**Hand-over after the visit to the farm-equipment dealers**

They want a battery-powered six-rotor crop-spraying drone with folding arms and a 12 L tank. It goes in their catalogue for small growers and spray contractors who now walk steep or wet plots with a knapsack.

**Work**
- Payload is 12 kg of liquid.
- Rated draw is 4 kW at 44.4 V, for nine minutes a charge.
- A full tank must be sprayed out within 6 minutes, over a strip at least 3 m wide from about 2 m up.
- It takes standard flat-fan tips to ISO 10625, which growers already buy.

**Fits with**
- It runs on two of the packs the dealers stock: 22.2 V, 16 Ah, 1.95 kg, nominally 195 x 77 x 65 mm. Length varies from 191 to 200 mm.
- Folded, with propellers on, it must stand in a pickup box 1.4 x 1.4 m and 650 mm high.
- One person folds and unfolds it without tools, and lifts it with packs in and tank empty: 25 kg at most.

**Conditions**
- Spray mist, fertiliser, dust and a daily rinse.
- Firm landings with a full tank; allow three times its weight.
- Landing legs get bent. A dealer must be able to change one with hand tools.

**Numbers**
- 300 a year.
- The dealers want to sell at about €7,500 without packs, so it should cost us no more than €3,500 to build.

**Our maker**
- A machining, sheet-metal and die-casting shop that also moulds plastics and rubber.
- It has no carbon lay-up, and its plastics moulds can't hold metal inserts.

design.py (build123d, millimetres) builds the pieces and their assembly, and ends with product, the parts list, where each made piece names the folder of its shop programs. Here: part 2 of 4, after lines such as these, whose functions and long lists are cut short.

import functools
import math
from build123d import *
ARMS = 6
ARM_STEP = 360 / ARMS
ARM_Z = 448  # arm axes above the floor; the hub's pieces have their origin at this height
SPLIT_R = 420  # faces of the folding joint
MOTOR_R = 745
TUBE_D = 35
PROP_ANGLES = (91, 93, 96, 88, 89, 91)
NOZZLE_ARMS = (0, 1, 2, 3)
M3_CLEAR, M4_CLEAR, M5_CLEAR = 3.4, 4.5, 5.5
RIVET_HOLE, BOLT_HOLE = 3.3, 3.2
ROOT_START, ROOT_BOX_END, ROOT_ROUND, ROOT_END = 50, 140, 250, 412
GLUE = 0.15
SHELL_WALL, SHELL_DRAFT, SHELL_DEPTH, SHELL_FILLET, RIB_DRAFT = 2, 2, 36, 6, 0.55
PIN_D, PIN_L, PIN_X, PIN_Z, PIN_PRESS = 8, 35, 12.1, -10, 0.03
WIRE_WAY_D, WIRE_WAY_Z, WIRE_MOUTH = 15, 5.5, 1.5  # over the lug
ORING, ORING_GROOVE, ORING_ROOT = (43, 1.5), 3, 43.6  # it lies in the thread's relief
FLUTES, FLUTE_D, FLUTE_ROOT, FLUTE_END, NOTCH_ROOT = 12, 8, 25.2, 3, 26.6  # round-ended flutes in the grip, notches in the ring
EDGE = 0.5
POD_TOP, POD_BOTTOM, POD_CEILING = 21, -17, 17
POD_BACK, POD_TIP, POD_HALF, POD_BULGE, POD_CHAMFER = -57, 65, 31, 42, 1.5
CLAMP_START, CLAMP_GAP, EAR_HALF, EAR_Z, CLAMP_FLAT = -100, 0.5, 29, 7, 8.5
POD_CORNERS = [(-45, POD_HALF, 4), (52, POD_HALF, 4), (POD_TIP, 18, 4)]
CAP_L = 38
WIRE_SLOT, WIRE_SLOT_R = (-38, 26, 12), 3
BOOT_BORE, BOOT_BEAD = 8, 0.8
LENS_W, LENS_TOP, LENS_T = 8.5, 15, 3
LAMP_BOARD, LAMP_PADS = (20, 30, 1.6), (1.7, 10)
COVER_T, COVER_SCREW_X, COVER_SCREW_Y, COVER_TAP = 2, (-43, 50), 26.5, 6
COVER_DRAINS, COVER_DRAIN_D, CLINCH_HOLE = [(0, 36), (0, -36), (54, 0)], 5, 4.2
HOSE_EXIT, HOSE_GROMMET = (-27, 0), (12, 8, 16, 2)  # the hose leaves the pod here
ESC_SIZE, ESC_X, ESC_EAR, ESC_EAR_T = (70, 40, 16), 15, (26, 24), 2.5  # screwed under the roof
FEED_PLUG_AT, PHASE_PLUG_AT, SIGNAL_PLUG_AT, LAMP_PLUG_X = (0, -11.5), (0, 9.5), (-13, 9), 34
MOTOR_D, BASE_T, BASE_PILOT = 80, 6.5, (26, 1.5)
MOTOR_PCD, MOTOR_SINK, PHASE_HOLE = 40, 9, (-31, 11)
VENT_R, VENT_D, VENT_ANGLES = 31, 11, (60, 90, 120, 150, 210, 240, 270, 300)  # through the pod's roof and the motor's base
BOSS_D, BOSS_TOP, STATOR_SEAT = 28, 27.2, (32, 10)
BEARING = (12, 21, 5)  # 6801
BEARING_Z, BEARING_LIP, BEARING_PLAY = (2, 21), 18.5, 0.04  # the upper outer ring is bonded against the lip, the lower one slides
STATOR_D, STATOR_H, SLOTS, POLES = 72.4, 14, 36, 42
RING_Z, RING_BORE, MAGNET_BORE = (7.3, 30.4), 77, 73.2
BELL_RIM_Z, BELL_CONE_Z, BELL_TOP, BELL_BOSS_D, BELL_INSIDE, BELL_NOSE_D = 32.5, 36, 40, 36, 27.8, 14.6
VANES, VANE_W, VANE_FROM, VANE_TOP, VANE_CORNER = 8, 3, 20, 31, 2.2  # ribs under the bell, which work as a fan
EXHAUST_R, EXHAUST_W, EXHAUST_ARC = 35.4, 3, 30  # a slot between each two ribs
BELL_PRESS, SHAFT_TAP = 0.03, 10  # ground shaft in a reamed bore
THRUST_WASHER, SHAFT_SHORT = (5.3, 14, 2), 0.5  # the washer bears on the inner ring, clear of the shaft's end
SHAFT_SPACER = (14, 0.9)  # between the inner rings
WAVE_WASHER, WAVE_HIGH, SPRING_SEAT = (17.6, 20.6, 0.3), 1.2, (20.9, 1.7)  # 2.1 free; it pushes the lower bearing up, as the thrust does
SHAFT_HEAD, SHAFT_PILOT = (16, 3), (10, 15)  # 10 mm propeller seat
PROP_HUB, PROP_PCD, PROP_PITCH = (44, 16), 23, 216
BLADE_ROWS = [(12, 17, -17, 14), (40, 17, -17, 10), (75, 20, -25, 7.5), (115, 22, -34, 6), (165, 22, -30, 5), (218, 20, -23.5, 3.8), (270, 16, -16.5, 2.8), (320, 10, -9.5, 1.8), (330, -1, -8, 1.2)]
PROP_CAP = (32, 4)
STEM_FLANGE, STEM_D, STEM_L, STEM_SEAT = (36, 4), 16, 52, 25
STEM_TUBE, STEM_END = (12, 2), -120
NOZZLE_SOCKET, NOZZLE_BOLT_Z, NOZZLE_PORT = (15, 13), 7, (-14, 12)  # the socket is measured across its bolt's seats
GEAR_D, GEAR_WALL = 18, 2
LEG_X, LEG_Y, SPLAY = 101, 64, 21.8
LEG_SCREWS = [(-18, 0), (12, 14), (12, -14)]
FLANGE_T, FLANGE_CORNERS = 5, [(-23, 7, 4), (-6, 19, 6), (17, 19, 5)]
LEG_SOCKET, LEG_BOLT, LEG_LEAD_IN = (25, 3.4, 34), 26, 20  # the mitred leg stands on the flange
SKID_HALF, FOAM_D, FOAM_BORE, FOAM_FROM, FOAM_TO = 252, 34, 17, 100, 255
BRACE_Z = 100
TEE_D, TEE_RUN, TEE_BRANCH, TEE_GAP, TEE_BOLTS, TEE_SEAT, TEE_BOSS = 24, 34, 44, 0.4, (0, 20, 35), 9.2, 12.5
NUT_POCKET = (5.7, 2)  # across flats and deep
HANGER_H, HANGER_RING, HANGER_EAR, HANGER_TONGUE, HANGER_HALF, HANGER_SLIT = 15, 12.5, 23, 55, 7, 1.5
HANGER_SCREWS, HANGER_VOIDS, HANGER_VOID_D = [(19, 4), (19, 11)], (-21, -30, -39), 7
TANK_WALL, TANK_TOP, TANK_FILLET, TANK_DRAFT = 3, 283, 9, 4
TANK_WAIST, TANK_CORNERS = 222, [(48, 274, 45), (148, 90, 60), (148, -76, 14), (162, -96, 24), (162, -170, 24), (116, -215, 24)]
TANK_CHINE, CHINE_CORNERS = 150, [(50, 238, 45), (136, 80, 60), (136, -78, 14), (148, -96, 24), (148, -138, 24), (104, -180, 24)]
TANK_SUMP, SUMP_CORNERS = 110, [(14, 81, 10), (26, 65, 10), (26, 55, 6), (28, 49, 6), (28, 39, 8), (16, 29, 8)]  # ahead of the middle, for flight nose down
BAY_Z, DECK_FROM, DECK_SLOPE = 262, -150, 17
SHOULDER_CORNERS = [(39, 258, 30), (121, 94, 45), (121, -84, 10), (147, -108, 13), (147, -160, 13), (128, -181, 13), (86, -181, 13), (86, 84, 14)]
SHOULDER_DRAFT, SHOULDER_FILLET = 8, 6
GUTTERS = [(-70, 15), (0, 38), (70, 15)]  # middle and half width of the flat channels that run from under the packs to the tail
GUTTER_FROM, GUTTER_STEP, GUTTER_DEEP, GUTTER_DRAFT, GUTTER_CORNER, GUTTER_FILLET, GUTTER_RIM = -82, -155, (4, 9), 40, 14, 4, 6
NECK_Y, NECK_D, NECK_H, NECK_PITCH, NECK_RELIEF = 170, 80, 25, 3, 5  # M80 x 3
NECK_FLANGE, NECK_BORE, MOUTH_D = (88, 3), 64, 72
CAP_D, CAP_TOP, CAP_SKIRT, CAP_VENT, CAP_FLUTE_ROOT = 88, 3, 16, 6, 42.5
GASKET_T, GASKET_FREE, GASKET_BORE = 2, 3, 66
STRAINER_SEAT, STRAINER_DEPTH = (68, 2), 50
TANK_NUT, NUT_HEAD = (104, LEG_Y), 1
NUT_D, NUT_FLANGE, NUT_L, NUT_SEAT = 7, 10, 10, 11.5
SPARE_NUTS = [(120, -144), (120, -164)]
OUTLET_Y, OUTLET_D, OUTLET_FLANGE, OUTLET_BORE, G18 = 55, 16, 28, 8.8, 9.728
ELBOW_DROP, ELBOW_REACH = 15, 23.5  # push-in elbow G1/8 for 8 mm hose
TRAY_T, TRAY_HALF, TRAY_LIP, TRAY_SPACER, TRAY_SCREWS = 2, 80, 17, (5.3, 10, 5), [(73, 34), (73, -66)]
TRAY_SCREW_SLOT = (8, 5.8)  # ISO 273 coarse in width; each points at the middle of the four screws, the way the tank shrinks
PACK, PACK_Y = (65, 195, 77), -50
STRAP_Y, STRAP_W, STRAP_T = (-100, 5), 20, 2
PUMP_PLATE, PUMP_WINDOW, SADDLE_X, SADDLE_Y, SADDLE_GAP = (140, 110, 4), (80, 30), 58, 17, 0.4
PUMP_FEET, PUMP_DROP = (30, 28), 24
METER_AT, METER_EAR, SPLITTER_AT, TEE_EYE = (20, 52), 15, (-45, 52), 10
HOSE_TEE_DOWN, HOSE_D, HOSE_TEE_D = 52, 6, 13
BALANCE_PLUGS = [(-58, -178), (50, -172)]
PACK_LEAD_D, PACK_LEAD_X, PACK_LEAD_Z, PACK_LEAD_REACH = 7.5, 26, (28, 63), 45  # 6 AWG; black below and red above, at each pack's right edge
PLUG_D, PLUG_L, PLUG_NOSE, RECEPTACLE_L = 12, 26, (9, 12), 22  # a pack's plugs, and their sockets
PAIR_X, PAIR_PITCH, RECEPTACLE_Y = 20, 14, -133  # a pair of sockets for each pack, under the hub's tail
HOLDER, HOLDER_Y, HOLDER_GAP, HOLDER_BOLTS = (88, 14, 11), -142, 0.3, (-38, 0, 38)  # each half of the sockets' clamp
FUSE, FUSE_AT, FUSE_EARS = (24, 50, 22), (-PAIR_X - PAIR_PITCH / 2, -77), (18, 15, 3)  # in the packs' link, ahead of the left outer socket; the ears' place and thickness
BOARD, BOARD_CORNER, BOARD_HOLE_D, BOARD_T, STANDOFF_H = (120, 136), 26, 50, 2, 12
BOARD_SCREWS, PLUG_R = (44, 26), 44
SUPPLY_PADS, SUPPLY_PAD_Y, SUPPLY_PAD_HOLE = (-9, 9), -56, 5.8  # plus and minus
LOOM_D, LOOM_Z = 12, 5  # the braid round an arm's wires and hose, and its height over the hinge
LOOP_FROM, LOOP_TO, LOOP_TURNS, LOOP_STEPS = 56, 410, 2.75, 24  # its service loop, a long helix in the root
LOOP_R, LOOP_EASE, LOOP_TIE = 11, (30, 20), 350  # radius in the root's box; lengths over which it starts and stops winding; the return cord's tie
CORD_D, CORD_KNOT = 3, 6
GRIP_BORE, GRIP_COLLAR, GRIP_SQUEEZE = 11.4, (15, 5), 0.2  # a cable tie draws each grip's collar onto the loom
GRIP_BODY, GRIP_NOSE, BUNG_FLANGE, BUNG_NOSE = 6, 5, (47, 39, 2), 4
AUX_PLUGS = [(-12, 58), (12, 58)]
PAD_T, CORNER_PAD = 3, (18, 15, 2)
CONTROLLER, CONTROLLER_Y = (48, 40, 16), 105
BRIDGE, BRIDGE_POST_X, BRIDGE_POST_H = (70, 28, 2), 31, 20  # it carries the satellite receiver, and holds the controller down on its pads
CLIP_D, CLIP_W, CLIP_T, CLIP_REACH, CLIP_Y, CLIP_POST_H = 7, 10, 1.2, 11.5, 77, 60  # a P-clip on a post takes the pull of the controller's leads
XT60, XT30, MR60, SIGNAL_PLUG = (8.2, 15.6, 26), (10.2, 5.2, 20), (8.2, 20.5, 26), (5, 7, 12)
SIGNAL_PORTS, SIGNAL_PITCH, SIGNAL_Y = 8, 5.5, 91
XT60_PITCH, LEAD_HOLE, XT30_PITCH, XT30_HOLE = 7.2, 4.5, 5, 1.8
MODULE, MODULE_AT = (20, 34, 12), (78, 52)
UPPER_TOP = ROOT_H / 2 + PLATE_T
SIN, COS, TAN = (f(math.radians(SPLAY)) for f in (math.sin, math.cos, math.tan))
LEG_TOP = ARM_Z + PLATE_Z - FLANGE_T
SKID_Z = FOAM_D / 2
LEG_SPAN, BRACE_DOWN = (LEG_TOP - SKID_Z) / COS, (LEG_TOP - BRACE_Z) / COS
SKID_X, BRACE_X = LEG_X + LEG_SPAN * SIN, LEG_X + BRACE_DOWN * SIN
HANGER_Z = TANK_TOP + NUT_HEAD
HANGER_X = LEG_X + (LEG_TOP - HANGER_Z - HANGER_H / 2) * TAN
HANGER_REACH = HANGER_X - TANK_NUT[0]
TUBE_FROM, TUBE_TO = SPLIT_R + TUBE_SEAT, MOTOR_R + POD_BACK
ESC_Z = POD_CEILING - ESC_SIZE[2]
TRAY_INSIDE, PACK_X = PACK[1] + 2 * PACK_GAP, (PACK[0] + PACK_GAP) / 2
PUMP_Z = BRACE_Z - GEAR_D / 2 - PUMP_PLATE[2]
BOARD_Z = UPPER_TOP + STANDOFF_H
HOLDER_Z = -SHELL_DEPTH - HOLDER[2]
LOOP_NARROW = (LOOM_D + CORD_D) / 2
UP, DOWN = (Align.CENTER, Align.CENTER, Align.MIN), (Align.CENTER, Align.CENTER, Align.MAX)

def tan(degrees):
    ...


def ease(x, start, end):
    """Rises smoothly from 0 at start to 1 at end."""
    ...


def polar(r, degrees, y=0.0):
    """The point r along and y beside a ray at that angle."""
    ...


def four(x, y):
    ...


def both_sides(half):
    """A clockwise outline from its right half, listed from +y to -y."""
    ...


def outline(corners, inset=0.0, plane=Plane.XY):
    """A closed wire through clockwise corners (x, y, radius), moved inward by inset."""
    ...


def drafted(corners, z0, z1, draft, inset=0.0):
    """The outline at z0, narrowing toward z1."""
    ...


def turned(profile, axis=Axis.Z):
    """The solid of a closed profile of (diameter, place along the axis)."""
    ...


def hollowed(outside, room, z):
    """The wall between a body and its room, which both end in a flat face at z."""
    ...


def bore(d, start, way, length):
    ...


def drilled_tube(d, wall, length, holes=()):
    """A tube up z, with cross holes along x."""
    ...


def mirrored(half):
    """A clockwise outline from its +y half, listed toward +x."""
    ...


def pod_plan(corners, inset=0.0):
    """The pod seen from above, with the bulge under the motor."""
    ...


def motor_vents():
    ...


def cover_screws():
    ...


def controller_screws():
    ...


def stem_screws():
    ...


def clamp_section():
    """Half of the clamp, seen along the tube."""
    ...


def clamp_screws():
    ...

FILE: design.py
def make_clamp_cap():
    with BuildPart() as cap:
        extrude(Face(outline(clamp_section(), plane=Plane.YZ.offset(CLAMP_START))), CAP_L, dir=(1, 0, 0))
        add(bore(TUBE_D, (CLAMP_START, 0, 0), (1, 0, 0), CAP_L), mode=Mode.SUBTRACT)
        with Locations(*clamp_screws()):
            Cylinder(1.5, 2 * POD_TOP, mode=Mode.SUBTRACT)
    return cap.part


def make_pod_cover():
    with BuildPart() as cover:
        with BuildSketch():
            add(pod_plan([(POD_BACK + 0.5, 19.5, 2), *POD_CORNERS]))
            with Locations(*cover_screws()):
                Circle(M3_CLEAR / 2, mode=Mode.SUBTRACT)
            with Locations(*stem_screws()):
                Circle(CLINCH_HOLE / 2, mode=Mode.SUBTRACT)
            with Locations(*COVER_DRAINS):
                Circle(COVER_DRAIN_D / 2, mode=Mode.SUBTRACT)
            with Locations(HOSE_EXIT):
                Circle(HOSE_GROMMET[0] / 2, mode=Mode.SUBTRACT)
        extrude(amount=COVER_T, dir=(0, 0, 1))
    return cover.part


def boot_outside():
    """A pad that fills the pod's wire slot, and a neck with a bead that snaps through the motor's base."""
    (x, length, width), d = WIRE_SLOT, PHASE_HOLE[1]
    with BuildPart() as boot:
        with BuildSketch():
            with Locations((x - PHASE_HOLE[0], 0)):
                RectangleRounded(length, width, WIRE_SLOT_R)
        extrude(amount=POD_CEILING - POD_TOP)
        add(turned([(0, 0), (d, 0), (d, BASE_T), (d + 1.2, BASE_T), (d, BASE_T + BOOT_BEAD), (0, BASE_T + BOOT_BEAD)]))
    return boot.part


def make_wire_boot():
    with BuildPart() as boot:
        add(boot_outside())
        Cylinder(BOOT_BORE / 2, POD_TOP, mode=Mode.SUBTRACT)
    return boot.part


def make_lamp_lens():
    with BuildPart() as lens:
        Box(LENS_W - 2 * GLUE, LENS_TOP - POD_BOTTOM - 2 * GLUE, LENS_T, align=UP)
    return lens.part


def make_stem_socket():
    d, t = STEM_FLANGE
    seat = STEM_TUBE[0] + 0.1
    with BuildPart() as socket:
        add(turned([(0, 0), (d, 0), (d, -t), (STEM_D, -t), (STEM_D, 1 - STEM_L), (STEM_D - 2, -STEM_L), (seat, -STEM_L), (seat, STEM_SEAT - STEM_L), (0, STEM_SEAT - STEM_L)]))
        with Locations(*stem_screws()):
            Cylinder(M3_CLEAR / 2, 3 * t, mode=Mode.SUBTRACT)
    return socket.part


def make_stem_tube():
    return drilled_tube(*STEM_TUBE, STEM_SEAT - STEM_L - STEM_END, [NOZZLE_BOLT_Z])


# ---------------------------------------------------------------- Motor
def base_top():
    """(diameter, z) from the rim inward, as far as the bearings' lip."""
    seat_d, seat_z = STATOR_SEAT
    return [(MOTOR_D, BASE_T), (seat_d, BASE_T), (seat_d, seat_z), (BOSS_D - 0.05, seat_z), (BOSS_D - 0.05, BOSS_TOP - EDGE), (BOSS_D - 1, BOSS_TOP), (BEARING_LIP, BOSS_TOP)]


def base_bore():
    (d, h), top, seat = BASE_PILOT, BEARING_Z[1] + BEARING[2], BEARING[1] + BEARING_PLAY
    return [(BEARING_LIP, top), (seat, top), (seat, EDGE - h), (BEARING[1] + 2 * EDGE, -h)]


def make_motor_base():
    d, h = BASE_PILOT
    with BuildPart() as base:
        add(turned([*base_top(), *base_bore(), (d - 0.6, -h), (d, 0.3 - h), (d, 0), (MOTOR_D - 2 * EDGE, 0), (MOTOR_D, EDGE)]))
        with PolarLocations(MOTOR_PCD / 2, 4, start_angle=45):
            Cylinder(2, 3 * BASE_T, mode=Mode.SUBTRACT)
        with Locations((PHASE_HOLE[0], 0)):  # for the phase wires
            Cylinder(PHASE_HOLE[1] / 2, 3 * BASE_T, mode=Mode.SUBTRACT)
        with Locations(*motor_vents()):
            Cylinder(VENT_D / 2, 3 * BASE_T, mode=Mode.SUBTRACT)
    return base.part


def make_spring_seat():  # bonded flush in the mouth of the bearings' bore
    return drilled_tube(*SPRING_SEAT, BEARING_Z[0] - WAVE_HIGH + BASE_PILOT[1])


def make_shaft_spacer():
    return drilled_tube(*SHAFT_SPACER, BEARING_Z[1] - BEARING_Z[0] - BEARING[2])


def make_thrust_washer():
    return ring(*THRUST_WASHER)


def bell_top():
    return [(MOTOR_D, RING_Z[1]), (MOTOR_D, BELL_RIM_Z - EDGE), (MOTOR_D - 2 * EDGE, BELL_RIM_Z), (BELL_BOSS_D + 4, BELL_CONE_Z), (BELL_BOSS_D, BELL_CONE_Z), (BELL_BOSS_D, BELL_TOP - EDGE), (BELL_BOSS_D - 2 * EDGE, BELL_TOP)]


def bell_underside():
    nose, spigot = BEARING_Z[1] + BEARING[2], RING_BORE - 0.06
    return [(BELL_NOSE_D, nose), (BELL_NOSE_D, BELL_INSIDE), (spigot - 0.6, BELL_INSIDE), (spigot, BELL_INSIDE + 0.3), (spigot, RING_Z[1])]


def bell_bore():
    hole, (head_d, head_h) = BEARING[0] - BELL_PRESS, SHAFT_HEAD
    return [(head_d + 0.2, BELL_TOP), (head_d + 0.2, BELL_TOP - head_h), (hole + 2 * EDGE, BELL_TOP - head_h), (hole, BELL_TOP - head_h - EDGE), (hole, BEARING_Z[1] + BEARING[2])]


def vane_pockets():
    with BuildSketch() as pockets:
        Circle(EXHAUST_R + EXHAUST_W / 2 + 0.1)
        Circle(VANE_FROM, mode=Mode.SUBTRACT)
        with PolarLocations(MOTOR_D / 4, VANES):
            Rectangle(MOTOR_D / 2, VANE_W, mode=Mode.SUBTRACT)
        fillet(pockets.vertices(), VANE_CORNER)
    return pockets.sketch


def make_motor_bell():
    with BuildPart() as bell:
        add(turned([*bell_top(), *bell_bore(), *bell_underside()]))
        extrude(vane_pockets(), VANE_TOP, dir=(0, 0, 1), mode=Mode.SUBTRACT)
        with BuildSketch():
            with PolarLocations(0, VANES, start_angle=180 / VANES):
                SlotArc(Edge.make_circle(EXHAUST_R, start_angle=-EXHAUST_ARC / 2, end_angle=EXHAUST_ARC / 2), EXHAUST_W)
        extrude(amount=BELL_TOP, dir=(0, 0, 1), mode=Mode.SUBTRACT)
        with PolarLocations(PROP_PCD / 2, 4, start_angle=45):
            Cylinder(1.5, 2 * BELL_TOP, mode=Mode.SUBTRACT)
    return bell.part


def shaft_outside():
    (head_d, head_h), (pilot_d, pilot_h), d, foot = SHAFT_HEAD, SHAFT_PILOT, BEARING[0], BEARING_Z[0] + SHAFT_SHORT
    return [(d - 2 * EDGE, foot), (d, foot + EDGE), (d, BELL_TOP - head_h), (head_d, BELL_TOP - head_h), (head_d, BELL_TOP - 0.2), (pilot_d - 0.05, BELL_TOP - 0.2), (pilot_d - 0.05, BELL_TOP + pilot_h - EDGE), (pilot_d - 1.05, BELL_TOP + pilot_h)]


def make_motor_shaft():
    profile = shaft_outside()
    foot, top = profile[0][1], profile[-1][1]
    with BuildPart() as shaft:
        add(turned([(0, foot), *profile, (0, top)]))
        for z, way, d, core in ((foot, 1, 5, 4.2), (top, -1, 4, 3.3)):
            add([bore(d, (0, 0, z), (0, 0, way), SHAFT_TAP), bore(core, (0, 0, z), (0, 0, way), SHAFT_TAP + 3)], mode=Mode.SUBTRACT)
    return shaft.part


def make_prop_cap():
    d, t = PROP_CAP
    with BuildPart() as cap:
        add(turned([(M4_CLEAR, 0), (d, 0), (d, t - 1), (d - 2, t), (M4_CLEAR, t)]))
        with PolarLocations(PROP_PCD / 2, 4, start_angle=45):
            Cylinder(M3_CLEAR / 2, 3 * t, mode=Mode.SUBTRACT)
            with Locations((0, 0, t / 2)):
                Cylinder(3, t, align=UP, mode=Mode.SUBTRACT)
    return cap.part


# ---------------------------------------------------------------- Landing gear
def make_leg_flange():
    with BuildPart() as flange:
        with BuildSketch():
            add(Face(outline(mirrored(FLANGE_CORNERS))))
            with Locations(*LEG_SCREWS):
                Circle(1.5, mode=Mode.SUBTRACT)
        extrude(amount=FLANGE_T, dir=(0, 0, 1))
    return flange.part


def make_leg_socket():
    d, wall, length = LEG_SOCKET
    with BuildPart() as socket:
        with Locations((0, 0, -10)):
            add(drilled_tube(d, wall, length + 10, [LEG_BOLT + 10]))
        add(turned([(0, length), (LEG_LEAD_IN, length), (0, length - LEG_LEAD_IN / 2)]), mode=Mode.SUBTRACT)
        split(bisect_by=Plane((0, 0, 0), z_dir=(SIN, 0, COS)))
    return socket.part


def leg_holes():
    return [LEG_BOLT, BRACE_DOWN, *(LEG_SPAN - z for z in TEE_BOLTS[1:])]


def make_leg():  # the mitre seats on the flange and brings the bolt's holes in line
    with BuildPart() as leg:
        with Locations((0, 0, -10)):
            add(drilled_tube(GEAR_D, GEAR_WALL, LEG_SPAN - TEE_SEAT + 10, [z + 10 for z in leg_holes()]))
        split(bisect_by=Plane((0, 0, 0), z_dir=(SIN, 0, COS)))
    return leg.part


def brace_holes(half):
    """A brace that lies between two tees, half to each side of its middle."""
    return [z for bolt in TEE_BOLTS[1:] for z in (bolt - TEE_SEAT, 2 * half - TEE_SEAT - bolt)]


def make_skid():
    return drilled_tube(GEAR_D, GEAR_WALL, 2 * SKID_HALF, [SKID_HALF - LEG_Y, SKID_HALF + LEG_Y])


def make_side_brace():
    with BuildPart() as brace:
        add(drilled_tube(GEAR_D, GEAR_WALL, 2 * (LEG_Y - TEE_SEAT), brace_holes(LEG_Y)))
        add(bore(BOLT_HOLE, (-GEAR_D * SIN, GEAR_D * COS, LEG_Y - TEE_SEAT), (SIN, -COS, 0), 2 * GEAR_D), mode=Mode.SUBTRACT)
    return brace.part


def make_cross_brace():
    return drilled_tube(GEAR_D, GEAR_WALL, 2 * (BRACE_X - TEE_SEAT), brace_holes(BRACE_X))


def make_skid_sleeve():
    return drilled_tube(FOAM_D, (FOAM_D - FOAM_BORE) / 2, FOAM_TO - FOAM_FROM)


def tee_outside():
    """Run along x, branch along y; the ends lean in, for draft."""
    run = turned([(0, -TEE_RUN / 2 - 1), (TEE_D, -TEE_RUN / 2), (TEE_D, TEE_RUN / 2), (0, TEE_RUN / 2 + 1)], Axis.X)
    branch = turned([(0, 0), (TEE_D - 0.6, 0), (TEE_D - 0.6, TEE_BRANCH), (0, TEE_BRANCH + 1)], Axis.X).rotate(Axis.Z, 90)
    with BuildPart() as tee:
        add([run, branch])
        with Locations(*((0, y, GEAR_D / 2) for y in TEE_BOLTS)):
            Cone(5, 4.7, TEE_BOSS + NUT_POCKET[1] - GEAR_D / 2, align=UP)
        with BuildSketch(Plane.XY.offset(TEE_BOSS)):
            with Locations(*((0, y) for y in TEE_BOLTS)):
                RegularPolygon(NUT_POCKET[0] / 2, 6, major_radius=False)
        extrude(amount=NUT_POCKET[1], mode=Mode.SUBTRACT)
    return tee.part


def tee_room():
    with BuildPart() as room:
        add(bore(GEAR_D, (-TEE_RUN, 0, 0), (1, 0, 0), 2 * TEE_RUN))
        add(bore(GEAR_D, (0, 0, 0), (0, 1, 0), TEE_BRANCH + 10))
        with Locations(*((0, y) for y in TEE_BOLTS)):
            Cylinder(M3_CLEAR / 2, TEE_BOSS + 1, align=UP)
    return room.part


def make_tee_half():
    with BuildPart() as half:
        add(tee_outside())
        add(tee_room(), mode=Mode.SUBTRACT)
        split(bisect_by=Plane.XY.offset(TEE_GAP))
    return half.part


def hanger_section():
    """A slit boss, long enough for the slanting leg, with its ears outward and its tongue toward the tank."""
    with BuildSketch() as section:
        SlotCenterToCenter(HANGER_H * TAN, 2 * HANGER_RING)
        with Locations(((HANGER_EAR - HANGER_TONGUE) / 2, 0)):
            RectangleRounded(HANGER_EAR + HANGER_TONGUE, 2 * HANGER_HALF, 2)
        fillet([v for v in section.vertices() if abs(v.X) < HANGER_RING + 4 and abs(abs(v.Y) - HANGER_HALF) < 0.01], 2)
        Rectangle(2 * HANGER_EAR, HANGER_SLIT, align=(Align.MIN, Align.CENTER), mode=Mode.SUBTRACT)
    return section.sketch


def make_tank_hanger():
    with BuildPart() as hanger:
        extrude(hanger_section(), HANGER_H, dir=(0, 0, 1))
        add(bore(GEAR_D, (-20 * SIN, 0, HANGER_H / 2 + 20 * COS), (SIN, 0, -COS), 40), mode=Mode.SUBTRACT)
        add([bore(M5_CLEAR, (-HANGER_REACH, 0, 0), (0, 0, 1), HANGER_H), *(bore(HANGER_VOID_D, (x, 0, 0), (0, 0, 1), HANGER_H) for x in HANGER_VOIDS)], mode=Mode.SUBTRACT)
        for x, z in HANGER_SCREWS:
            add([bore(3, (x, -10, z), (0, 1, 0), 20), bore(M3_CLEAR, (x, 0, z), (0, 1, 0), 10)], mode=Mode.SUBTRACT)
    return hanger.part


# ---------------------------------------------------------------- Tank and what it carries
def bowl_section(t, wall):
    """The bowl rises from the sump (t = 0) and turns round the chine into the waist (t = 1)."""
    weights = [(1 - t) ** 2, 4 * t * (1 - t), t * t]
    blend = lambda values: sum(w * v for w, v in zip(weights, values)) / sum(weights)
    corners = [tuple(map(blend, zip(*trio))) for trio in zip(SUMP_CORNERS, CHINE_CORNERS, TANK_CORNERS)]
    lift, inset = wall * min(1, 1.15 * math.cos(t * math.pi / 2)), wall * math.sin(t * math.pi / 2) ** 0.8
    return outline(both_sides(corners), inset, Plane.XY.offset(blend((TANK_SUMP, TANK_CHINE, TANK_WAIST)) + lift))


def gutter(plane, x, half, front, deep, wall):
    """A flat channel in the deck that lies in the plane; it runs from front toward the tail."""
    corners = [(x + s * half, y, GUTTER_CORNER) for s, y in ((1, front), (1, front - 150), (-1, front - 150), (-1, front))]
    pocket = drafted(corners, 20, -deep - wall, GUTTER_DRAFT, -20 * tan(GUTTER_DRAFT) - wall * math.hypot(1, tan(GUTTER_DRAFT)))
    return pocket.fillet(GUTTER_FILLET + wall, pocket.edges().group_by(Axis.Z)[0]).moved(plane.location)


@functools.cache
def tank_body(wall):
    """The tank's outside, or with wall its room."""
    hull = drafted(both_sides(TANK_CORNERS), TANK_WAIST, TANK_TOP, TANK_DRAFT, wall)
    side = [(300, 100, 0), (-250, 100, 0), (-250, BAY_Z + (-250 - DECK_FROM) * tan(DECK_SLOPE), 0), (DECK_FROM, BAY_Z, 30), (300, BAY_Z, 0)]
    hull = (hull & Solid.extrude(Face(outline(side, wall, Plane.YZ.offset(-200))), (400, 0, 0))).solid()
    deck = [f for f in hull.faces() if f.bounding_box().min.Z > TANK_WAIST + 5]
    hull = hull.fillet(TANK_FILLET - wall, [e for f in deck for e in f.edges() if sum(e in g.edges() for g in deck) == 1])
    shoulders = drafted(both_sides(SHOULDER_CORNERS), BAY_Z - 16, TANK_TOP - wall, SHOULDER_DRAFT, wall - 16 * tan(SHOULDER_DRAFT))
    shoulders = shoulders.fillet(SHOULDER_FILLET - wall, shoulders.edges().group_by(Axis.Z)[-1])
    mouth = [bore(MOUTH_D, (0, NECK_Y, TANK_TOP), (0, 0, -1), 8)] if wall else []
    slope = Plane((0, DECK_FROM, BAY_Z), (1, 0, 0), (0, *polar(1, 90 + DECK_SLOPE)))
    for plane, front, deep in zip((Plane.XY.offset(BAY_Z), slope), (GUTTER_FROM, GUTTER_STEP - DECK_FROM), GUTTER_DEEP):
        gutters = [gutter(plane, x, half, front, deep, wall) for x, half in GUTTERS]
        cut = hull.cut(*gutters).solid()
        hull = cut.fillet(GUTTER_RIM - wall, new_edges(hull, *gutters, combined=cut))
    bowl = Solid.make_loft([bowl_section((k / 12) ** 1.7, wall) for k in range(13)])
    return hull.fuse(shoulders, *mouth, bowl).solid()


def tank_nuts():
    """Inserts: four for the hangers, four for the tray, four for accessories."""
    return ([(x, y, TANK_TOP) for x, y in four(*TANK_NUT)] + [(s * x, y, BAY_Z) for x, y in TRAY_SCREWS for s in (1, -1)]
            + [(s * x, y, TANK_TOP) for x, y in SPARE_NUTS for s in (1, -1)])


def nut_seats():
    """What the mould's pins leave free for the inserts; no seat breaks through to the liquid."""
    return [bore(NUT_D, p, (0, 0, -1), NUT_SEAT) for p in tank_nuts()]

def make_tank():
    boss = bore(NUT_D + 2 * TANK_WALL, (0, 0, -1), (0, 0, -1), NUT_SEAT + TANK_WALL - 1)
    boss = boss.fillet(TANK_WALL, boss.edges().group_by(Axis.Z)[0])
    with BuildPart() as tank:
        add(hollowed(tank_body(0), tank_body(TANK_WALL), TANK_TOP))
        with Locations(*tank_nuts()):
            add(boss)
        add([*nut_seats(), bore(OUTLET_D + 0.5, (0, OUTLET_Y, TANK_SUMP - 1), (0, 0, 1), 7)], mode=Mode.SUBTRACT)
    return tank.part


def neck_outside():
    """(diameter, z) from the lip down to the flange's rim."""
    (d, t), core = NECK_FLANGE, NECK_D - 4
    return [(core, NECK_H), (NECK_D, NECK_H - 2), (NECK_D, t + NECK_RELIEF), (core, t + NECK_RELIEF), (core, t), (d, t), (d, 0)]


def neck_spigot():
    return [(MOUTH_D - 1.5, -TANK_WALL), (MOUTH_D - 0.5, EDGE - TANK_WALL), (MOUTH_D - 0.5, 0), (NECK_FLANGE[0], 0)]


def neck_seat():
    d, deep = STRAINER_SEAT
    return [(d, NECK_H), (d, NECK_H - deep), (NECK_BORE, NECK_H - deep)]


def make_filler_neck():  # spin-welded onto the tank
    with BuildPart() as neck:
        add(turned([*neck_seat()[::-1], *neck_outside(), *neck_spigot()[-2::-1], (NECK_BORE, -TANK_WALL)]))
    return neck.part


def cap_outside():
    top = GASKET_T + CAP_TOP
    return [(CAP_D - 3, top), (CAP_D, top - 1.5), (CAP_D, -CAP_SKIRT)]


def make_tank_cap():  # fluted, with a hole for the vent valve; the thread's relief keeps the gasket in
    relief, top = GASKET_T - NECK_RELIEF, GASKET_T + CAP_TOP
    with BuildPart() as cap:
        add(turned([*cap_outside(), (NECK_D, -CAP_SKIRT), (NECK_D, relief), (NECK_D + 0.4, relief), (NECK_D + 0.4, GASKET_T), (CAP_VENT, GASKET_T), (CAP_VENT, top)]))
        with PolarLocations(CAP_FLUTE_ROOT + FLUTE_D / 2, 2 * FLUTES):
            Cylinder(FLUTE_D / 2, 3 * CAP_SKIRT, mode=Mode.SUBTRACT)
    return cap.part


def make_cap_gasket():  # closed-cell polyethylene foam, squeezed by a third
    with BuildPart() as gasket:
        with BuildSketch():
            Circle(NECK_D / 2)
            Circle(GASKET_BORE / 2, mode=Mode.SUBTRACT)
        extrude(amount=GASKET_FREE)
    return gasket.part


def outlet_below():
    return [(17, -12), (18, -11), (18, -3), (OUTLET_FLANGE, -3)]


def outlet_above():
    return [(OUTLET_D - 2 * EDGE, TANK_WALL), (OUTLET_D, TANK_WALL - EDGE), (OUTLET_D, 0), (OUTLET_FLANGE, 0)]


def make_outlet():  # spin-welded into the sump; G1/8 below
    with BuildPart() as outlet:
        add(turned([(OUTLET_BORE, TANK_WALL), *outlet_above(), *outlet_below()[::-1], (G18, -12), (G18, -4), (OUTLET_BORE, -4)]))
    return outlet.part


def tray_slots():
    """(x, y, length, width, angle) of the slots for the screws and straps, and of the vents."""
    middle = sum(y for _, y in TRAY_SCREWS) / len(TRAY_SCREWS)
    screws = [(x, y, *TRAY_SCREW_SLOT, math.degrees(math.atan2(y - middle, x))) for x, y, _ in tank_nuts()[4:8]]
    straps = [(s * (PACK_X + PACK[0] / 2 + STRAP_T), y, STRAP_W + 8, 2 * STRAP_T + 0.6, 90) for s in (1, -1) for y in STRAP_Y]
    return screws + straps + [(s * PACK_X, PACK_Y + 21 * (k - 3.5), 44, 8, s * 20) for s in (1, -1) for k in range(8)]


def tray_holes():
    with BuildSketch() as holes:
        for x, y, length, width, angle in tray_slots():
            with Locations((x, y)):
                SlotOverall(length, width, rotation=angle)
    return holes.sketch


def make_pack_tray():  # a padded lip at each end holds the packs fore and aft
    with BuildPart() as tray:
        with BuildSketch(Plane.YZ.offset(-TRAY_HALF)):
            for out, mode in ((TRAY_T, Mode.ADD), (0, Mode.SUBTRACT)):
                half = TRAY_INSIDE / 2 + out
                add(Face(outline(both_sides([(half, TRAY_LIP, 0), (half, TRAY_T - out, TRAY_T + out)]))).moved(Pos(PACK_Y, 0)), mode=mode)
        extrude(amount=2 * TRAY_HALF, dir=(1, 0, 0))
        extrude(tray_holes(), TRAY_T, dir=(0, 0, 1), mode=Mode.SUBTRACT)
    return tray.part


def holder_half(hole):
    """One of the two halves that grip the packs' sockets, standing on the split."""
    length, width, high = HOLDER
    with BuildPart() as half:
        with BuildSketch(Plane.XZ):
            with Locations((0, HOLDER_GAP)):
                Rectangle(length, high - HOLDER_GAP, align=(Align.CENTER, Align.MIN))
            with GridLocations(2 * PAIR_X, 0, 2, 1), GridLocations(PAIR_PITCH, 0, 2, 1):
                Circle(PLUG_D / 2, mode=Mode.SUBTRACT)
        extrude(amount=width / 2, both=True)
        with Locations(*((x, 0) for x in HOLDER_BOLTS)):
            Cylinder(hole / 2, high, align=UP, mode=Mode.SUBTRACT)
    return half.part


def make_socket_holder():  # tapped, so that the shell's floor lies outside the clamp; the bolts' ends then carry it
    return holder_half(3)


def make_socket_cap():
    return holder_half(M3_CLEAR)


def pump_plate_holes():
    """M3 holes for the saddles, the pump's feet, the flow meter and the first tee."""
    return [*four(SADDLE_X, SADDLE_Y), *four(*PUMP_FEET), *((METER_AT[0], METER_AT[1] + s * METER_EAR) for s in (1, -1)), *((SPLITTER_AT[0] + s * TEE_EYE, SPLITTER_AT[1] + TEE_EYE) for s in (1, -1))]


def pump_plate_corners():
    return both_sides([(PUMP_PLATE[0] / 2, PUMP_PLATE[1] - 36, 8), (PUMP_PLATE[0] / 2, -36, 8)])


def make_pump_plate():
    with BuildPart() as plate:
        with BuildSketch():
            add(Face(outline(pump_plate_corners())))
            SlotOverall(*PUMP_WINDOW, mode=Mode.SUBTRACT)
            with Locations(*pump_plate_holes()):
                Circle(1.5, mode=Mode.SUBTRACT)
        extrude(amount=PUMP_PLATE[2], dir=(0, 0, 1))
    return plate.part


def make_power_board():
    with BuildPart() as board:
        with BuildSketch():
            RectangleRounded(*BOARD, BOARD_CORNER)
            Circle(BOARD_HOLE_D / 2, mode=Mode.SUBTRACT)
            with Locations(*four(*BOARD_SCREWS)):
                Circle(1.6, mode=Mode.SUBTRACT)
            with Locations(*((x, SUPPLY_PAD_Y) for x in SUPPLY_PADS)):
                Circle(SUPPLY_PAD_HOLE / 2, mode=Mode.SUBTRACT)
            with Locations(*(polar(PLUG_R, k * ARM_STEP, s * XT60_PITCH / 2) for k in range(ARMS) for s in (1, -1))):
                Circle(LEAD_HOLE / 2, mode=Mode.SUBTRACT)
            with Locations(*AUX_PLUGS), GridLocations(XT30_PITCH, 0, 2, 1):
                Circle(XT30_HOLE / 2, mode=Mode.SUBTRACT)
        extrude(amount=BOARD_T)
    return board.part


def make_lamp_board():  # potted in the pod's nose
    with BuildPart() as board:
        Box(*LAMP_BOARD, align=UP)
    return board.part


# ---------------------------------------------------------------- Bought pieces
@functools.cache
def screw(kind, d, length):
    """Socket cap (ISO 4762), button (ISO 7380) or pan-head tapping screw."""
    head, high, key = {("cap", 3): (5.5, 3, 2.5), ("cap", 5): (8.5, 5, 4), ("button", 3): (5.7, 1.65, 2), ("button", 4): (7.6, 2.2, 2.5), ("button", 5): (9.5, 2.75, 3), ("pan", 2.2): (4.2, 1.8, 1.3)}[kind, d]
    crown = [(head, 0.9 * high), (0.9 * head, high)] if kind == "cap" else [(head, 0.15 * high), (0.85 * head, 0.55 * high), (0.5 * head, high)]
    with BuildPart() as part:
        add(turned([(0, -length), (0.77 * d, -length), (d, 0.12 * d - length), (d, 0), (head, 0), *crown, (0, high)]))
        with BuildSketch(Plane.XY.offset(high)):
            RegularPolygon(key / 2, 6, major_radius=False)
        extrude(amount=-0.55 * high, mode=Mode.SUBTRACT)
    return part.part


def make_sunk_screw(d, length):
    """Countersunk socket screw (ISO 10642)."""
    with BuildPart() as part:
        add(turned([(0, -length), (0.8 * d, -length), (d, 0.1 * d - length), (d, -0.62 * d), (2.24 * d, 0), (0, 0)]))
        with BuildSketch():
            RegularPolygon(1.25, 6, major_radius=False)
        extrude(amount=-0.44 * d, mode=Mode.SUBTRACT)
    return part.part


def make_clinch_nut():
    return turned([(3, 1.5), (6.3, 1.5), (6.3, 0), (CLINCH_HOLE, 0), (CLINCH_HOLE, -0.9), (3, -0.9)])


def make_wave_washer():
    inside, outside, t = WAVE_WASHER
    wave = (WAVE_HIGH - t) / 2
    rim = lambda d: Edge.make_spline([(*polar(d / 2, a), wave + wave * math.cos(math.radians(3 * a))) for a in range(0, 360, 10)], periodic=True)
    with BuildPart() as washer:
        extrude(Face.make_surface_from_curves(rim(inside), rim(outside)), amount=t, dir=(0, 0, 1))
    return washer.part


def make_lock_nut():
    with BuildPart() as nut:
        with BuildSketch():
            RegularPolygon(2.75, 6, major_radius=False)
        extrude(amount=2.4)
        Cylinder(2.6, 4, align=UP)
        Cylinder(1.5, 4, align=UP, mode=Mode.SUBTRACT)
    return nut.part


def ring(inside, outside, high):
    return drilled_tube(outside, (outside - inside) / 2, high)


def block(size, corner):
    with BuildPart() as part:
        Box(*size, align=UP)
        fillet(part.edges().filter_by(Axis.Z), corner)
    return part.part


def round_grommet(hole, opening, flange, lip, panel):
    """In a panel that stands on z = 0."""
    with BuildPart() as grommet:
        add(turned([(opening, -lip), (flange, -lip), (flange, 0), (hole, 0), (hole, panel), (flange, panel), (flange, panel + lip), (opening, panel + lip)]))
        fillet([e for e in grommet.edges().filter_by(GeomType.CIRCLE) if abs(e.radius - flange / 2) < 0.01], 0.4 * lip)
    return grommet.part


def make_blind_rivet(grip):
    return turned([(0, -grip - 4), (3.2, -grip - 4), (4.6, -grip - 1.3), (3.2, -grip), (3.2, 0), (6.5, 0), (6.5, 0.4), (4.2, 1.1), (2, 1.3), (2, 0.4), (0, 0.4)])


def make_tank_insert():  # its crossed knurls, 0.2 high, melt into the boss and aren't drawn
    return turned([(5, NUT_HEAD), (NUT_FLANGE, NUT_HEAD), (NUT_FLANGE, 0), (NUT_D, 0), (NUT_D, 1 - NUT_L), (NUT_D - 0.8, -NUT_L), (5, -NUT_L)])


def make_hinge_pin():
    return turned([(0, 0), (0.8 * PIN_D, 0), (PIN_D, 0.1 * PIN_D), (PIN_D, PIN_L - 0.1 * PIN_D), (0.8 * PIN_D, PIN_L), (0, PIN_L)])


def make_o_ring():
    with BuildPart() as part:
        Torus(sum(ORING) / 2, ORING[1] / 2)
    return part.part


def make_standoff(d, high):
    with BuildPart() as part:
        with BuildSketch():
            RegularPolygon({3: 5.5, 4: 7}[d] / 2, 6, major_radius=False)
            Circle(d / 2, mode=Mode.SUBTRACT)
        extrude(amount=high)
    return part.part


def make_p_clip():
    """Drawn shut: the leads run along y above the origin, and the screw stands toward +x."""
    outside = CLIP_D + 2 * CLIP_T
    with BuildPart() as clip:
        with BuildSketch(Plane.XZ):
            Rectangle(CLIP_REACH + CLIP_W / 2, 2 * CLIP_T, align=Align.MIN)
            with Locations((0, outside / 2)):
                Circle(outside / 2)
                Circle(CLIP_D / 2, mode=Mode.SUBTRACT)
        extrude(amount=CLIP_W / 2, both=True)
        with Locations((CLIP_REACH, 0)):
            Cylinder(2.2, outside, mode=Mode.SUBTRACT)
        fillet(clip.edges().filter_by(Axis.Z).group_by(Axis.X)[-1], 0.4 * CLIP_W)
    return clip.part


def make_return_cord():
    """Stretched along z, from its knot behind the root's bung to a knot behind its tie on the loom."""
    start, end = ROOT_START - BUNG_FLANGE[2], LOOP_TIE + 1.25
    knot = lambda z, s: [(CORD_D, z), (CORD_KNOT, z + s), (CORD_KNOT, z + 4 * s), (0, z + 5 * s)]
    return turned([*knot(start, -1)[::-1], *knot(end, 1)])


def make_stator():
    z = STATOR_SEAT[1]
    with BuildPart() as stator:
        add(turned([(BOSS_D, z), (48, z), (48, z - 2.5), (68, z - 2.5), (68, z), (STATOR_D, z), (STATOR_D, z + STATOR_H), (68, z + STATOR_H), (68, z + STATOR_H + 2.5), (48, z + STATOR_H + 2.5), (48, z + STATOR_H), (BOSS_D, z + STATOR_H)]))
        with PolarLocations(STATOR_D / 2, SLOTS):  # the air rises between the coils
            Box(22, 1.4, 60, mode=Mode.SUBTRACT)
    return stator.part


def make_magnet_ring():
    with BuildPart() as rotor:
        with Locations((0, 0, RING_Z[0])):
            add(ring(RING_BORE, MOTOR_D, RING_Z[1] - RING_Z[0]))
        with PolarLocations(MAGNET_BORE / 2 + 1, POLES), Locations((0, 0, STATOR_SEAT[1])):
            Box(2, 4.4, STATOR_H, align=UP)
    return rotor.part


def blade_section(r, lead, trail, thick):
    """A cambered section, set to the propeller's pitch; the blade lies along x and leads toward +y."""
    chord, middle = lead - trail, PROP_HUB[1] / 2
    lean = math.atan2(PROP_PITCH, 2 * math.pi * max(r, 90)) * min(1, max(r - 25, 0) / 50)
    camber = 0.035 * chord * min(1, max(r - 25, 0) / 50)
    sides = []
    for side in (1, -1):
        points = []
        for share in (0, 0.04, 0.15, 0.35, 0.6, 0.85, 1):
            fullness = math.sqrt(share) * (1 - share) / 0.385 if r > 40 else 2 * math.sqrt(share * (1 - share))
            y = lead - share * chord
            points.append((r, y, middle + y * math.tan(lean) + 4 * camber * share * (1 - share) + side * thick / 2 * fullness))
        sides.append(Edge.make_spline(points, parameters=[0, 0.1, 0.24, 0.43, 0.65, 0.87, 1]))
    return Wire(sides)


@functools.cache
def make_left_propeller():
    """Turns anticlockwise, seen from above."""
    sections = [blade_section(*row) for row in BLADE_ROWS]
    blade = Solid.make_loft(sections[:-1]).fuse(Solid.make_loft(sections[-2:], ruled=True))
    with BuildPart() as prop:
        Cylinder(PROP_HUB[0] / 2, PROP_HUB[1], align=UP)
        add([blade, blade.rotate(Axis.Z, 180)])
        Cylinder(SHAFT_PILOT[0] / 2, 60, mode=Mode.SUBTRACT)
        with PolarLocations(PROP_PCD / 2, 4, start_angle=45):
            Cylinder(BOLT_HOLE / 2, 60, mode=Mode.SUBTRACT)
    return prop.part


def make_right_propeller():
    with BuildPart() as prop:
        add(make_left_propeller())
        mirror(about=Plane.XZ, mode=Mode.REPLACE)
    return prop.part


def make_speed_controller():
    x, y = ESC_EAR
    with BuildPart() as case:
        with Locations((ESC_X, 0)):
            add(block(ESC_SIZE, 4))
        with BuildSketch(Plane.XY.offset(ESC_SIZE[2])):
            with Locations((x, 0)):
                SlotCenterToCenter(2 * y, 7, rotation=90)
            with Locations(*controller_screws()):
                Circle(M3_CLEAR / 2, mode=Mode.SUBTRACT)
        extrude(amount=-ESC_EAR_T)
    return case.part


def make_nozzle_body():
    (d, high), (x, top), seat = NOZZLE_SOCKET, NOZZLE_PORT, STEM_TUBE[0] + 0.3
    with BuildPart() as body:
        add(turned([(0, 0), (seat, 0), (seat, high), (17, high), (17, -4), (21, -8), (21, -28), (17, -30), (17, -38), (0, -38)]))
        add([bore(7.5, (0, s * d / 2, NOZZLE_BOLT_Z), (0, s, 0), 5) for s in (1, -1)], mode=Mode.SUBTRACT)
        add(bore(17, (0, 0, -17), (-1, 0, 0), 22))
        with BuildSketch(Plane.YZ.offset(-20)):  # the anti-drip valve's cap
            with Locations((0, -17)):
                Circle(12)
                with PolarLocations(12, 6):
                    Circle(2.2)
        extrude(amount=-16)
        add([bore(15, (-36, 0, -17), (-1, 0, 0), 7), bore(10, (x, 0, top), (0, 0, -1), top + 12)])
        add([bore(4, (x, 0, top), (0, 0, -1), top + 17), bore(4.4, (x - 2.5, 0, -17), (1, 0, 0), 5 - x), bore(4, (0, 0, -17), (0, 0, -1), 22), bore(BOLT_HOLE, (0, -d, NOZZLE_BOLT_Z), (0, 1, 0), 2 * d)], mode=Mode.SUBTRACT)
    return body.part


def make_nozzle_cap():
    with BuildPart() as cap:
        add(turned([(17, -32), (25, -32), (25, -48), (20, -54), (12, -56), (10, -65), (1.2, -65), (4, -38), (17, -38)]))
        with Locations((15, 0, -41), (-15, 0, -41)):
            Box(7, 5, 16)
        with Locations((0, 0, -65)):  # the fan spreads along this slot
            Box(12, 1.6, 4, mode=Mode.SUBTRACT)
    return cap.part


def make_skid_plug():  # its ribs are drawn as squeezed, as one plain shank
    inside = GEAR_D - 2 * GEAR_WALL + 0.09
    return turned([(0, 3), (GEAR_D - 3, 3), (GEAR_D, 1.5), (GEAR_D, 0), (inside, 0), (inside, -12), (inside - 3, -12), (inside - 3, 0), (0, 0)])


def make_strainer():  # lifts out of the filler; the mesh in its windows isn't drawn
    rim, d = STRAINER_SEAT[0] - 0.6, NECK_BORE - 1
    with BuildPart() as basket:
        add(turned([(d - 3, 1.6), (rim, 1.6), (rim, 0), (d, 0), (d - 4, -STRAINER_DEPTH), (0, -STRAINER_DEPTH), (0, 1.5 - STRAINER_DEPTH), (d - 7, 1.5 - STRAINER_DEPTH)]))
        with PolarLocations(d / 2, 6), Locations((0, 0, -6)):
            Box(16, 22, STRAINER_DEPTH - 11, align=DOWN, mode=Mode.SUBTRACT)
    return basket.part


def make_vent_valve():  # passes air both ways, and keeps splashes in
    return turned([(3, CAP_TOP + 1), (9, CAP_TOP + 1), (9, CAP_TOP), (CAP_VENT, CAP_TOP), (CAP_VENT, 0), (CAP_VENT + 1.4, 0), (5, -3), (1.5, -9), (0, -9), (0, -7), (3, -3)])


def make_outlet_elbow():
    with BuildPart() as elbow:
        with BuildSketch():
            RegularPolygon(6.5, 6, major_radius=False)
        extrude(amount=-5)
        add([bore(G18, (0, 0, 0), (0, 0, 1), 6), bore(15, (0, 0, -5), (0, 0, -1), ELBOW_DROP + 2.5), bore(14.6, (0, 0, -ELBOW_DROP), (1, 0, 0), ELBOW_REACH)])
        add([bore(5.8, (0, 0, 7), (0, 0, -1), ELBOW_DROP + 10), bore(5.6, (0, 0, -ELBOW_DROP), (1, 0, 0), ELBOW_REACH + 1)], mode=Mode.SUBTRACT)
    return elbow.part


def make_hose_tee():
    with BuildPart() as tee:
        add([bore(HOSE_TEE_D, (-20, 0, 0), (1, 0, 0), 40), bore(12.6, (0, 0, 0), (0, 1, 0), 22)])
        with Locations((TEE_EYE, TEE_EYE), (-TEE_EYE, TEE_EYE)):
            Cylinder(4.4, HOSE_TEE_D)
            Cylinder(BOLT_HOLE / 2, HOSE_TEE_D, mode=Mode.SUBTRACT)
        add([bore(4.4, (-20, 0, 0), (1, 0, 0), 40), bore(4, (0, 0, 0), (0, 1, 0), 22)], mode=Mode.SUBTRACT)
    return tee.part


def make_flow_meter():
    with BuildPart() as meter:
        Cylinder(11, 22, align=UP)
        with BuildSketch():
            SlotCenterToCenter(2 * METER_EAR, 9, rotation=90)
            with Locations((0, METER_EAR), (0, -METER_EAR)):
                Circle(BOLT_HOLE / 2, mode=Mode.SUBTRACT)
        extrude(amount=2)
        add(bore(12, (-24, 0, 6.5), (1, 0, 0), 48))
        add(bore(4.4, (-24, 0, 6.5), (1, 0, 0), 48), mode=Mode.SUBTRACT)
    return meter.part


def make_pump():
    with BuildPart() as pump:
        add(turned([(0, -66), (38, -66), (42, -63), (42, 20), (46, 20), (46, 62), (40, 66), (0, 66)], Axis.X))
        with Locations((0, 0, PUMP_DROP)):
            Box(2 * PUMP_FEET[0] + 10, 2 * PUMP_FEET[1] + 10, 2, align=DOWN)
            Box(60, 20, 8, align=DOWN)
            with Locations(*four(*PUMP_FEET)):
                Cylinder(M3_CLEAR / 2, 6, mode=Mode.SUBTRACT)
        add([bore(15, (48, -38, 0), (0, 1, 0), 38), bore(12, (48, 0, 0), (0, 1, 0), 38)])
        add([bore(5, (48, -38, 0), (0, 1, 0), 76), turned([(0, -67), (5.05, -67), (5.05, -48), (23, -48), (23, 0), (5.05, 0), (5.05, 30), (0, 30)], Axis.X)], mode=Mode.SUBTRACT)
    return pump.part


def make_pump_rotor():
    return turned([(0, -65), (5, -65), (5, -47.9), (22, -47.9), (22, -0.1), (5, -0.1), (5, 29.9), (0, 29.9)], Axis.X)


def make_saddle():
    r = GEAR_D / 2
    with BuildPart() as saddle:
        with BuildSketch(Plane.YZ):
            Circle(r + 1.5)
            Rectangle(2 * r + 3, r, align=(Align.CENTER, Align.MAX))
            with Locations((0, SADDLE_GAP - r)):  # the feet stand short, so that the screws draw it onto the brace
                Rectangle(2 * SADDLE_Y + 10, 1.5, align=(Align.CENTER, Align.MIN))
                Rectangle(60, 5, align=(Align.CENTER, Align.MAX), mode=Mode.SUBTRACT)
            Circle(r, mode=Mode.SUBTRACT)
            Rectangle(2 * r, 2 * r, align=(Align.CENTER, Align.MAX), mode=Mode.SUBTRACT)
        extrude(amount=6, both=True)
        with Locations((0, SADDLE_Y), (0, -SADDLE_Y)):
            Cylinder(M3_CLEAR / 2, 30, mode=Mode.SUBTRACT)
    return saddle.part


def make_cable_tie(d, other):
    """Drawn tight round a tube at the origin and another beside it, toward +x."""
    apart = (d + other) / 2
    lean = math.degrees(math.acos((d - other) / 2 / apart))
    with BuildPart() as tie:
        for grow, mode in ((0.8, Mode.ADD), (0, Mode.SUBTRACT)):
            with BuildSketch():
                with BuildLine():
                    a, b = Vector(polar(d / 2 + grow, lean)), Vector(polar(other / 2 + grow, lean)) + Vector(apart, 0)
                    ThreePointArc(a, (-d / 2 - grow, 0), (a.X, -a.Y))
                    ThreePointArc(b, (apart + other / 2 + grow, 0), (b.X, -b.Y))
                    Line(a, b)
                    Line((a.X, -a.Y), (b.X, -b.Y))
                make_face()
            extrude(amount=1.25, both=True, mode=mode)
    return tie.part


def make_collar_tie():
    with BuildPart() as tie:
        with Locations((0, 0, -1.25)):
            add(ring(GRIP_COLLAR[0], GRIP_COLLAR[0] + 1.6, 2.5))
    return tie.part


def make_pack():
    with BuildPart() as pack:
        Box(*PACK, align=UP)
        fillet(pack.edges(), 6)
    return pack.part


def make_strap():
    width, high = 2 * PACK_X + PACK[0], PACK[2] + TRAY_T
    with BuildPart() as strap:
        with BuildSketch(Plane.XZ):
            for grow, mode in ((STRAP_T, Mode.ADD), (0, Mode.SUBTRACT)):
                add(Face(outline(both_sides([(width / 2, high, 6), (width / 2, 0, 0.1)]), -grow)), mode=mode)
        extrude(amount=STRAP_W / 2, both=True)
    return strap.part


def fuse_ears():
    x, y, _ = FUSE_EARS
    return [(x, y), (-x, y)]


def make_link_fuse():  # hangs from z = 0 by its ears; a lead enters at each end
    x, y, t = FUSE_EARS
    with BuildPart() as fuse:
        with Locations((0, 0, -FUSE[2])):
            add(block(FUSE, 3))
        with BuildSketch():
            with Locations((0, y)):
                SlotCenterToCenter(2 * x, 9)
            with Locations(*fuse_ears()):
                Circle(M3_CLEAR / 2, mode=Mode.SUBTRACT)
        extrude(amount=-t)
    return fuse.part


def make_pack_socket():  # the other plugs are drawn mated with their sockets, as one piece
    d, deep = PLUG_NOSE
    return turned([(0, 0), (PLUG_D, 0), (PLUG_D, RECEPTACLE_L), (d + 1, RECEPTACLE_L), (d, RECEPTACLE_L - 0.5), (d, RECEPTACLE_L - deep), (0, RECEPTACLE_L - deep)])


def make_pack_plug():  # its ribs dovetail a pack's two plugs into a pair that fits one way only; they are drawn plain
    d, deep = PLUG_NOSE
    with BuildPart() as plug:
        add(turned([(0, -deep), (d - 1, -deep), (d, 0.5 - deep), (d, 0), (PLUG_D, 0), (PLUG_D, PLUG_L - 8), (PACK_LEAD_D + 1.5, PLUG_L), (0, PLUG_L)]))
        Box(PAIR_PITCH, 4, PLUG_L - 10, align=UP)
    return plug.part


# ---------------------------------------------------------------- Places
def at(origin, z=(0, 0, 1), x=None):
    return Plane(origin, x_dir=x, z_dir=z).location


def point(place, *p):
    return [round(v, 3) for v in (place * Pos(*p)).position]


def way(place, *v):
    return [round(b - a, 5) for a, b in zip(place.position, (place * Pos(*v)).position)]


def names(piece, k=0, each=1):
    """The k-th set of copies of a piece."""
    return [f"{piece}-{k * each + i + 1}" for i in range(each)]


def one(piece, k=0):
    return f"{piece}-{k + 1}"


X, Y, Z = (1, 0, 0), (0, 1, 0), (0, 0, 1)
BELOW = (0, 0, -1)
WORLD, HUB = Location(), Pos(0, 0, ARM_Z)
arms = [HUB * Rot(0, 0, k * ARM_STEP) for k in range(ARMS)]
joints = [arm * Pos(SPLIT_R, 0, 0) for arm in arms]
pods = [arm * Pos(MOTOR_R, 0, 0) for arm in arms]
motors = [pod * Pos(0, 0, POD_TOP) for pod in pods]
rotors = [motor * Rot(0, 0, angle) for motor, angle in zip(motors, PROP_ANGLES)]
covers = [pod * Pos(0, 0, POD_BOTTOM - COVER_T) for pod in pods]
stems = [covers[k] for k in NOZZLE_ARMS]  # under the motor's axis
# In a pod's own axes; z points out of each plug, along its lead
feed_plug, phase_plug = (at((x + XT60[2], y, ESC_Z - XT60[0] / 2), (-1, 0, 0), Z) for x, y in (FEED_PLUG_AT, PHASE_PLUG_AT))
signal_plug, lamp_plug = at((ESC_X - ESC_SIZE[0] / 2, *SIGNAL_PLUG_AT), (-1, 0, 0), Z), at((LAMP_PLUG_X, 0, ESC_Z - SIGNAL_PLUG[0] / 2), X, Z)
sides = [WORLD, Rot(0, 0, 180)]
# z runs down each leg, x points square to it toward the tank
legs = [side * at((LEG_X, s * LEG_Y, LEG_TOP), (SIN, 0, -COS), (-COS, 0, -SIN)) for side in sides for s in (1, -1)]
flanges = [side * Pos(LEG_X, s * LEG_Y, LEG_TOP) for side in sides for s in (1, -1)]
hangers = [side * Pos(HANGER_X, s * LEG_Y, HANGER_Z) for side in sides for s in (1, -1)]
# x along the run, y along the branch, z along the bolts
tees = ([leg * at((0, 0, BRACE_DOWN), (-1, 0, 0), (0, 0, s)) for leg, s in zip(legs, (-1, 1, -1, 1))]
        + [leg * at((0, 0, LEG_SPAN), (-1, 0, 0), Y) for leg in legs] + [side * at((BRACE_X, 0, BRACE_Z), Z, Y) for side in sides])
gear_bolts = ([tee * Pos(0, y, TEE_BOSS) for tee in tees for y in TEE_BOLTS] + [leg * at((-LEG_SOCKET[0] / 2, 0, LEG_BOLT), (-1, 0, 0)) for leg in legs])
skid_ends = [at((sx * SKID_X, 0, SKID_Z), (0, sy, 0), X) for sx, sy in four(1, 1)]
front_legs = [legs[0] * Pos(0, 0, HOSE_TEE_DOWN), legs[3] * Pos(0, 0, HOSE_TEE_DOWN)]
leg_tees = [leg * at(((GEAR_D + HOSE_TEE_D) / 2, 0, 0), X, Y) for leg in front_legs]
pump_bay = Rot(0, 0, 180)  # meter and first tee lie toward the tail, clear of the sump
pump = pump_bay * Pos(0, 0, PUMP_Z - PUMP_DROP)
pump_top = PUMP_Z + PUMP_PLATE[2]
splitter = pump_bay * Pos(*SPLITTER_AT, pump_top + 6.5)
outlet = Pos(0, OUTLET_Y, TANK_SUMP) * pump_bay
board_top = BOARD_Z + BOARD_T
controller_z = UPPER_TOP + CORNER_PAD[2]
controller_top, bridge_z = controller_z + CONTROLLER[2], UPPER_TOP + BRIDGE_POST_H
gnss_z = bridge_z + BRIDGE[2] + PAD_T
signal_ports = [HUB * Pos(SIGNAL_PITCH * (n - (SIGNAL_PORTS - 1) / 2), SIGNAL_Y, controller_top) for n in range(SIGNAL_PORTS)]
lead_clip = HUB * Pos(0, CLIP_Y, UPPER_TOP + CLIP_POST_H)
modules = [HUB * Pos(s * MODULE_AT[0], MODULE_AT[1], UPPER_TOP) * Rot(0, 0, s * -60) for s in (1, -1)]
holder = HUB * Pos(0, HOLDER_Y, HOLDER_Z)
link_fuse = HUB * Pos(*FUSE_AT, -SHELL_DEPTH)
# From left to right: black and red of the left pack, black and red of the right one; z points to the tail
pack_sockets = [HUB * at((pair * PAIR_X + pole * PAIR_PITCH / 2, RECEPTACLE_Y, HOLDER_Z), (0, -1, 0), X) for pair in (-1, 1) for pole in (-1, 1)]
pack_plugs = [socket * Pos(0, 0, RECEPTACLE_L) for socket in pack_sockets]
# z runs outward along the arm, y points up
bungs, guides, grips = ([arm * at((x, 0, z), X, Y) for arm in arms] for x, z in ((ROOT_START, 0), (ROOT_END, WIRE_WAY_Z), (TUBE_FROM, 0)))
balance_plugs = [Pos(x, y, BAY_Z + (y - DECK_FROM) * tan(DECK_SLOPE)) * Rot(DECK_SLOPE, 0, 0) for x, y in BALANCE_PLUGS]


def round_motor(pcd):
    return [polar(pcd / 2, 45 + 90 * k) for k in range(4)]


# ---------------------------------------------------------------- Cables and hoses
RED_LEAD = "#c8202c plastic"


def cable(d, finish, *stations):
    """Stations are (body, place, point, direction)."""
    return {"d": d, "finish": finish, "through": [[body, point(place, *p), way(place, *Vector(v).normalized())] for body, place, p, v in stations]}


def fixed(place, *stations):
    return [("frame", place, p, v) for p, v in stations]


def bend(start, heading, toward, r, degrees):
    """(point, direction) at every 45 degrees of an arc."""
    heading, toward = Vector(heading).normalized(), Vector(toward).normalized()
    return [(tuple(Vector(start) + (heading * s + toward * (1 - c)) * r), tuple(heading * c + toward * s)) for c, s in (polar(1, a) for a in range(0, degrees + 1, 45))]


def arch(start, end, heading):
    across = Vector(end) - Vector(start)
    return bend(start, heading, across, across.length / 2, 180)


def loop_wound(x):
    """The share of its turns that the service loop has made at x."""
    run = lambda s, ramp: s * s / 2 / ramp if s < ramp else s - ramp / 2
    whole = LOOP_TO - LOOP_FROM - sum(LOOP_EASE) / 2
    return run(x - LOOP_FROM, LOOP_EASE[0]) / whole if x < ROOT_ROUND else 1 - run(LOOP_TO - x, LOOP_EASE[1]) / whole


def loop_point(x):
    """The loom's middle: it starts beside the root's axis, narrows with the root and ends above the axis."""
    r = LOOP_R + (LOOP_NARROW - LOOP_R) * ease(x, ROOT_BOX_END, ROOT_ROUND) + (LOOM_Z - LOOP_NARROW) * ease(x, LOOP_TIE, LOOP_TO)
    return Vector(x, *polar(r, -360 * LOOP_TURNS * loop_wound(x)))
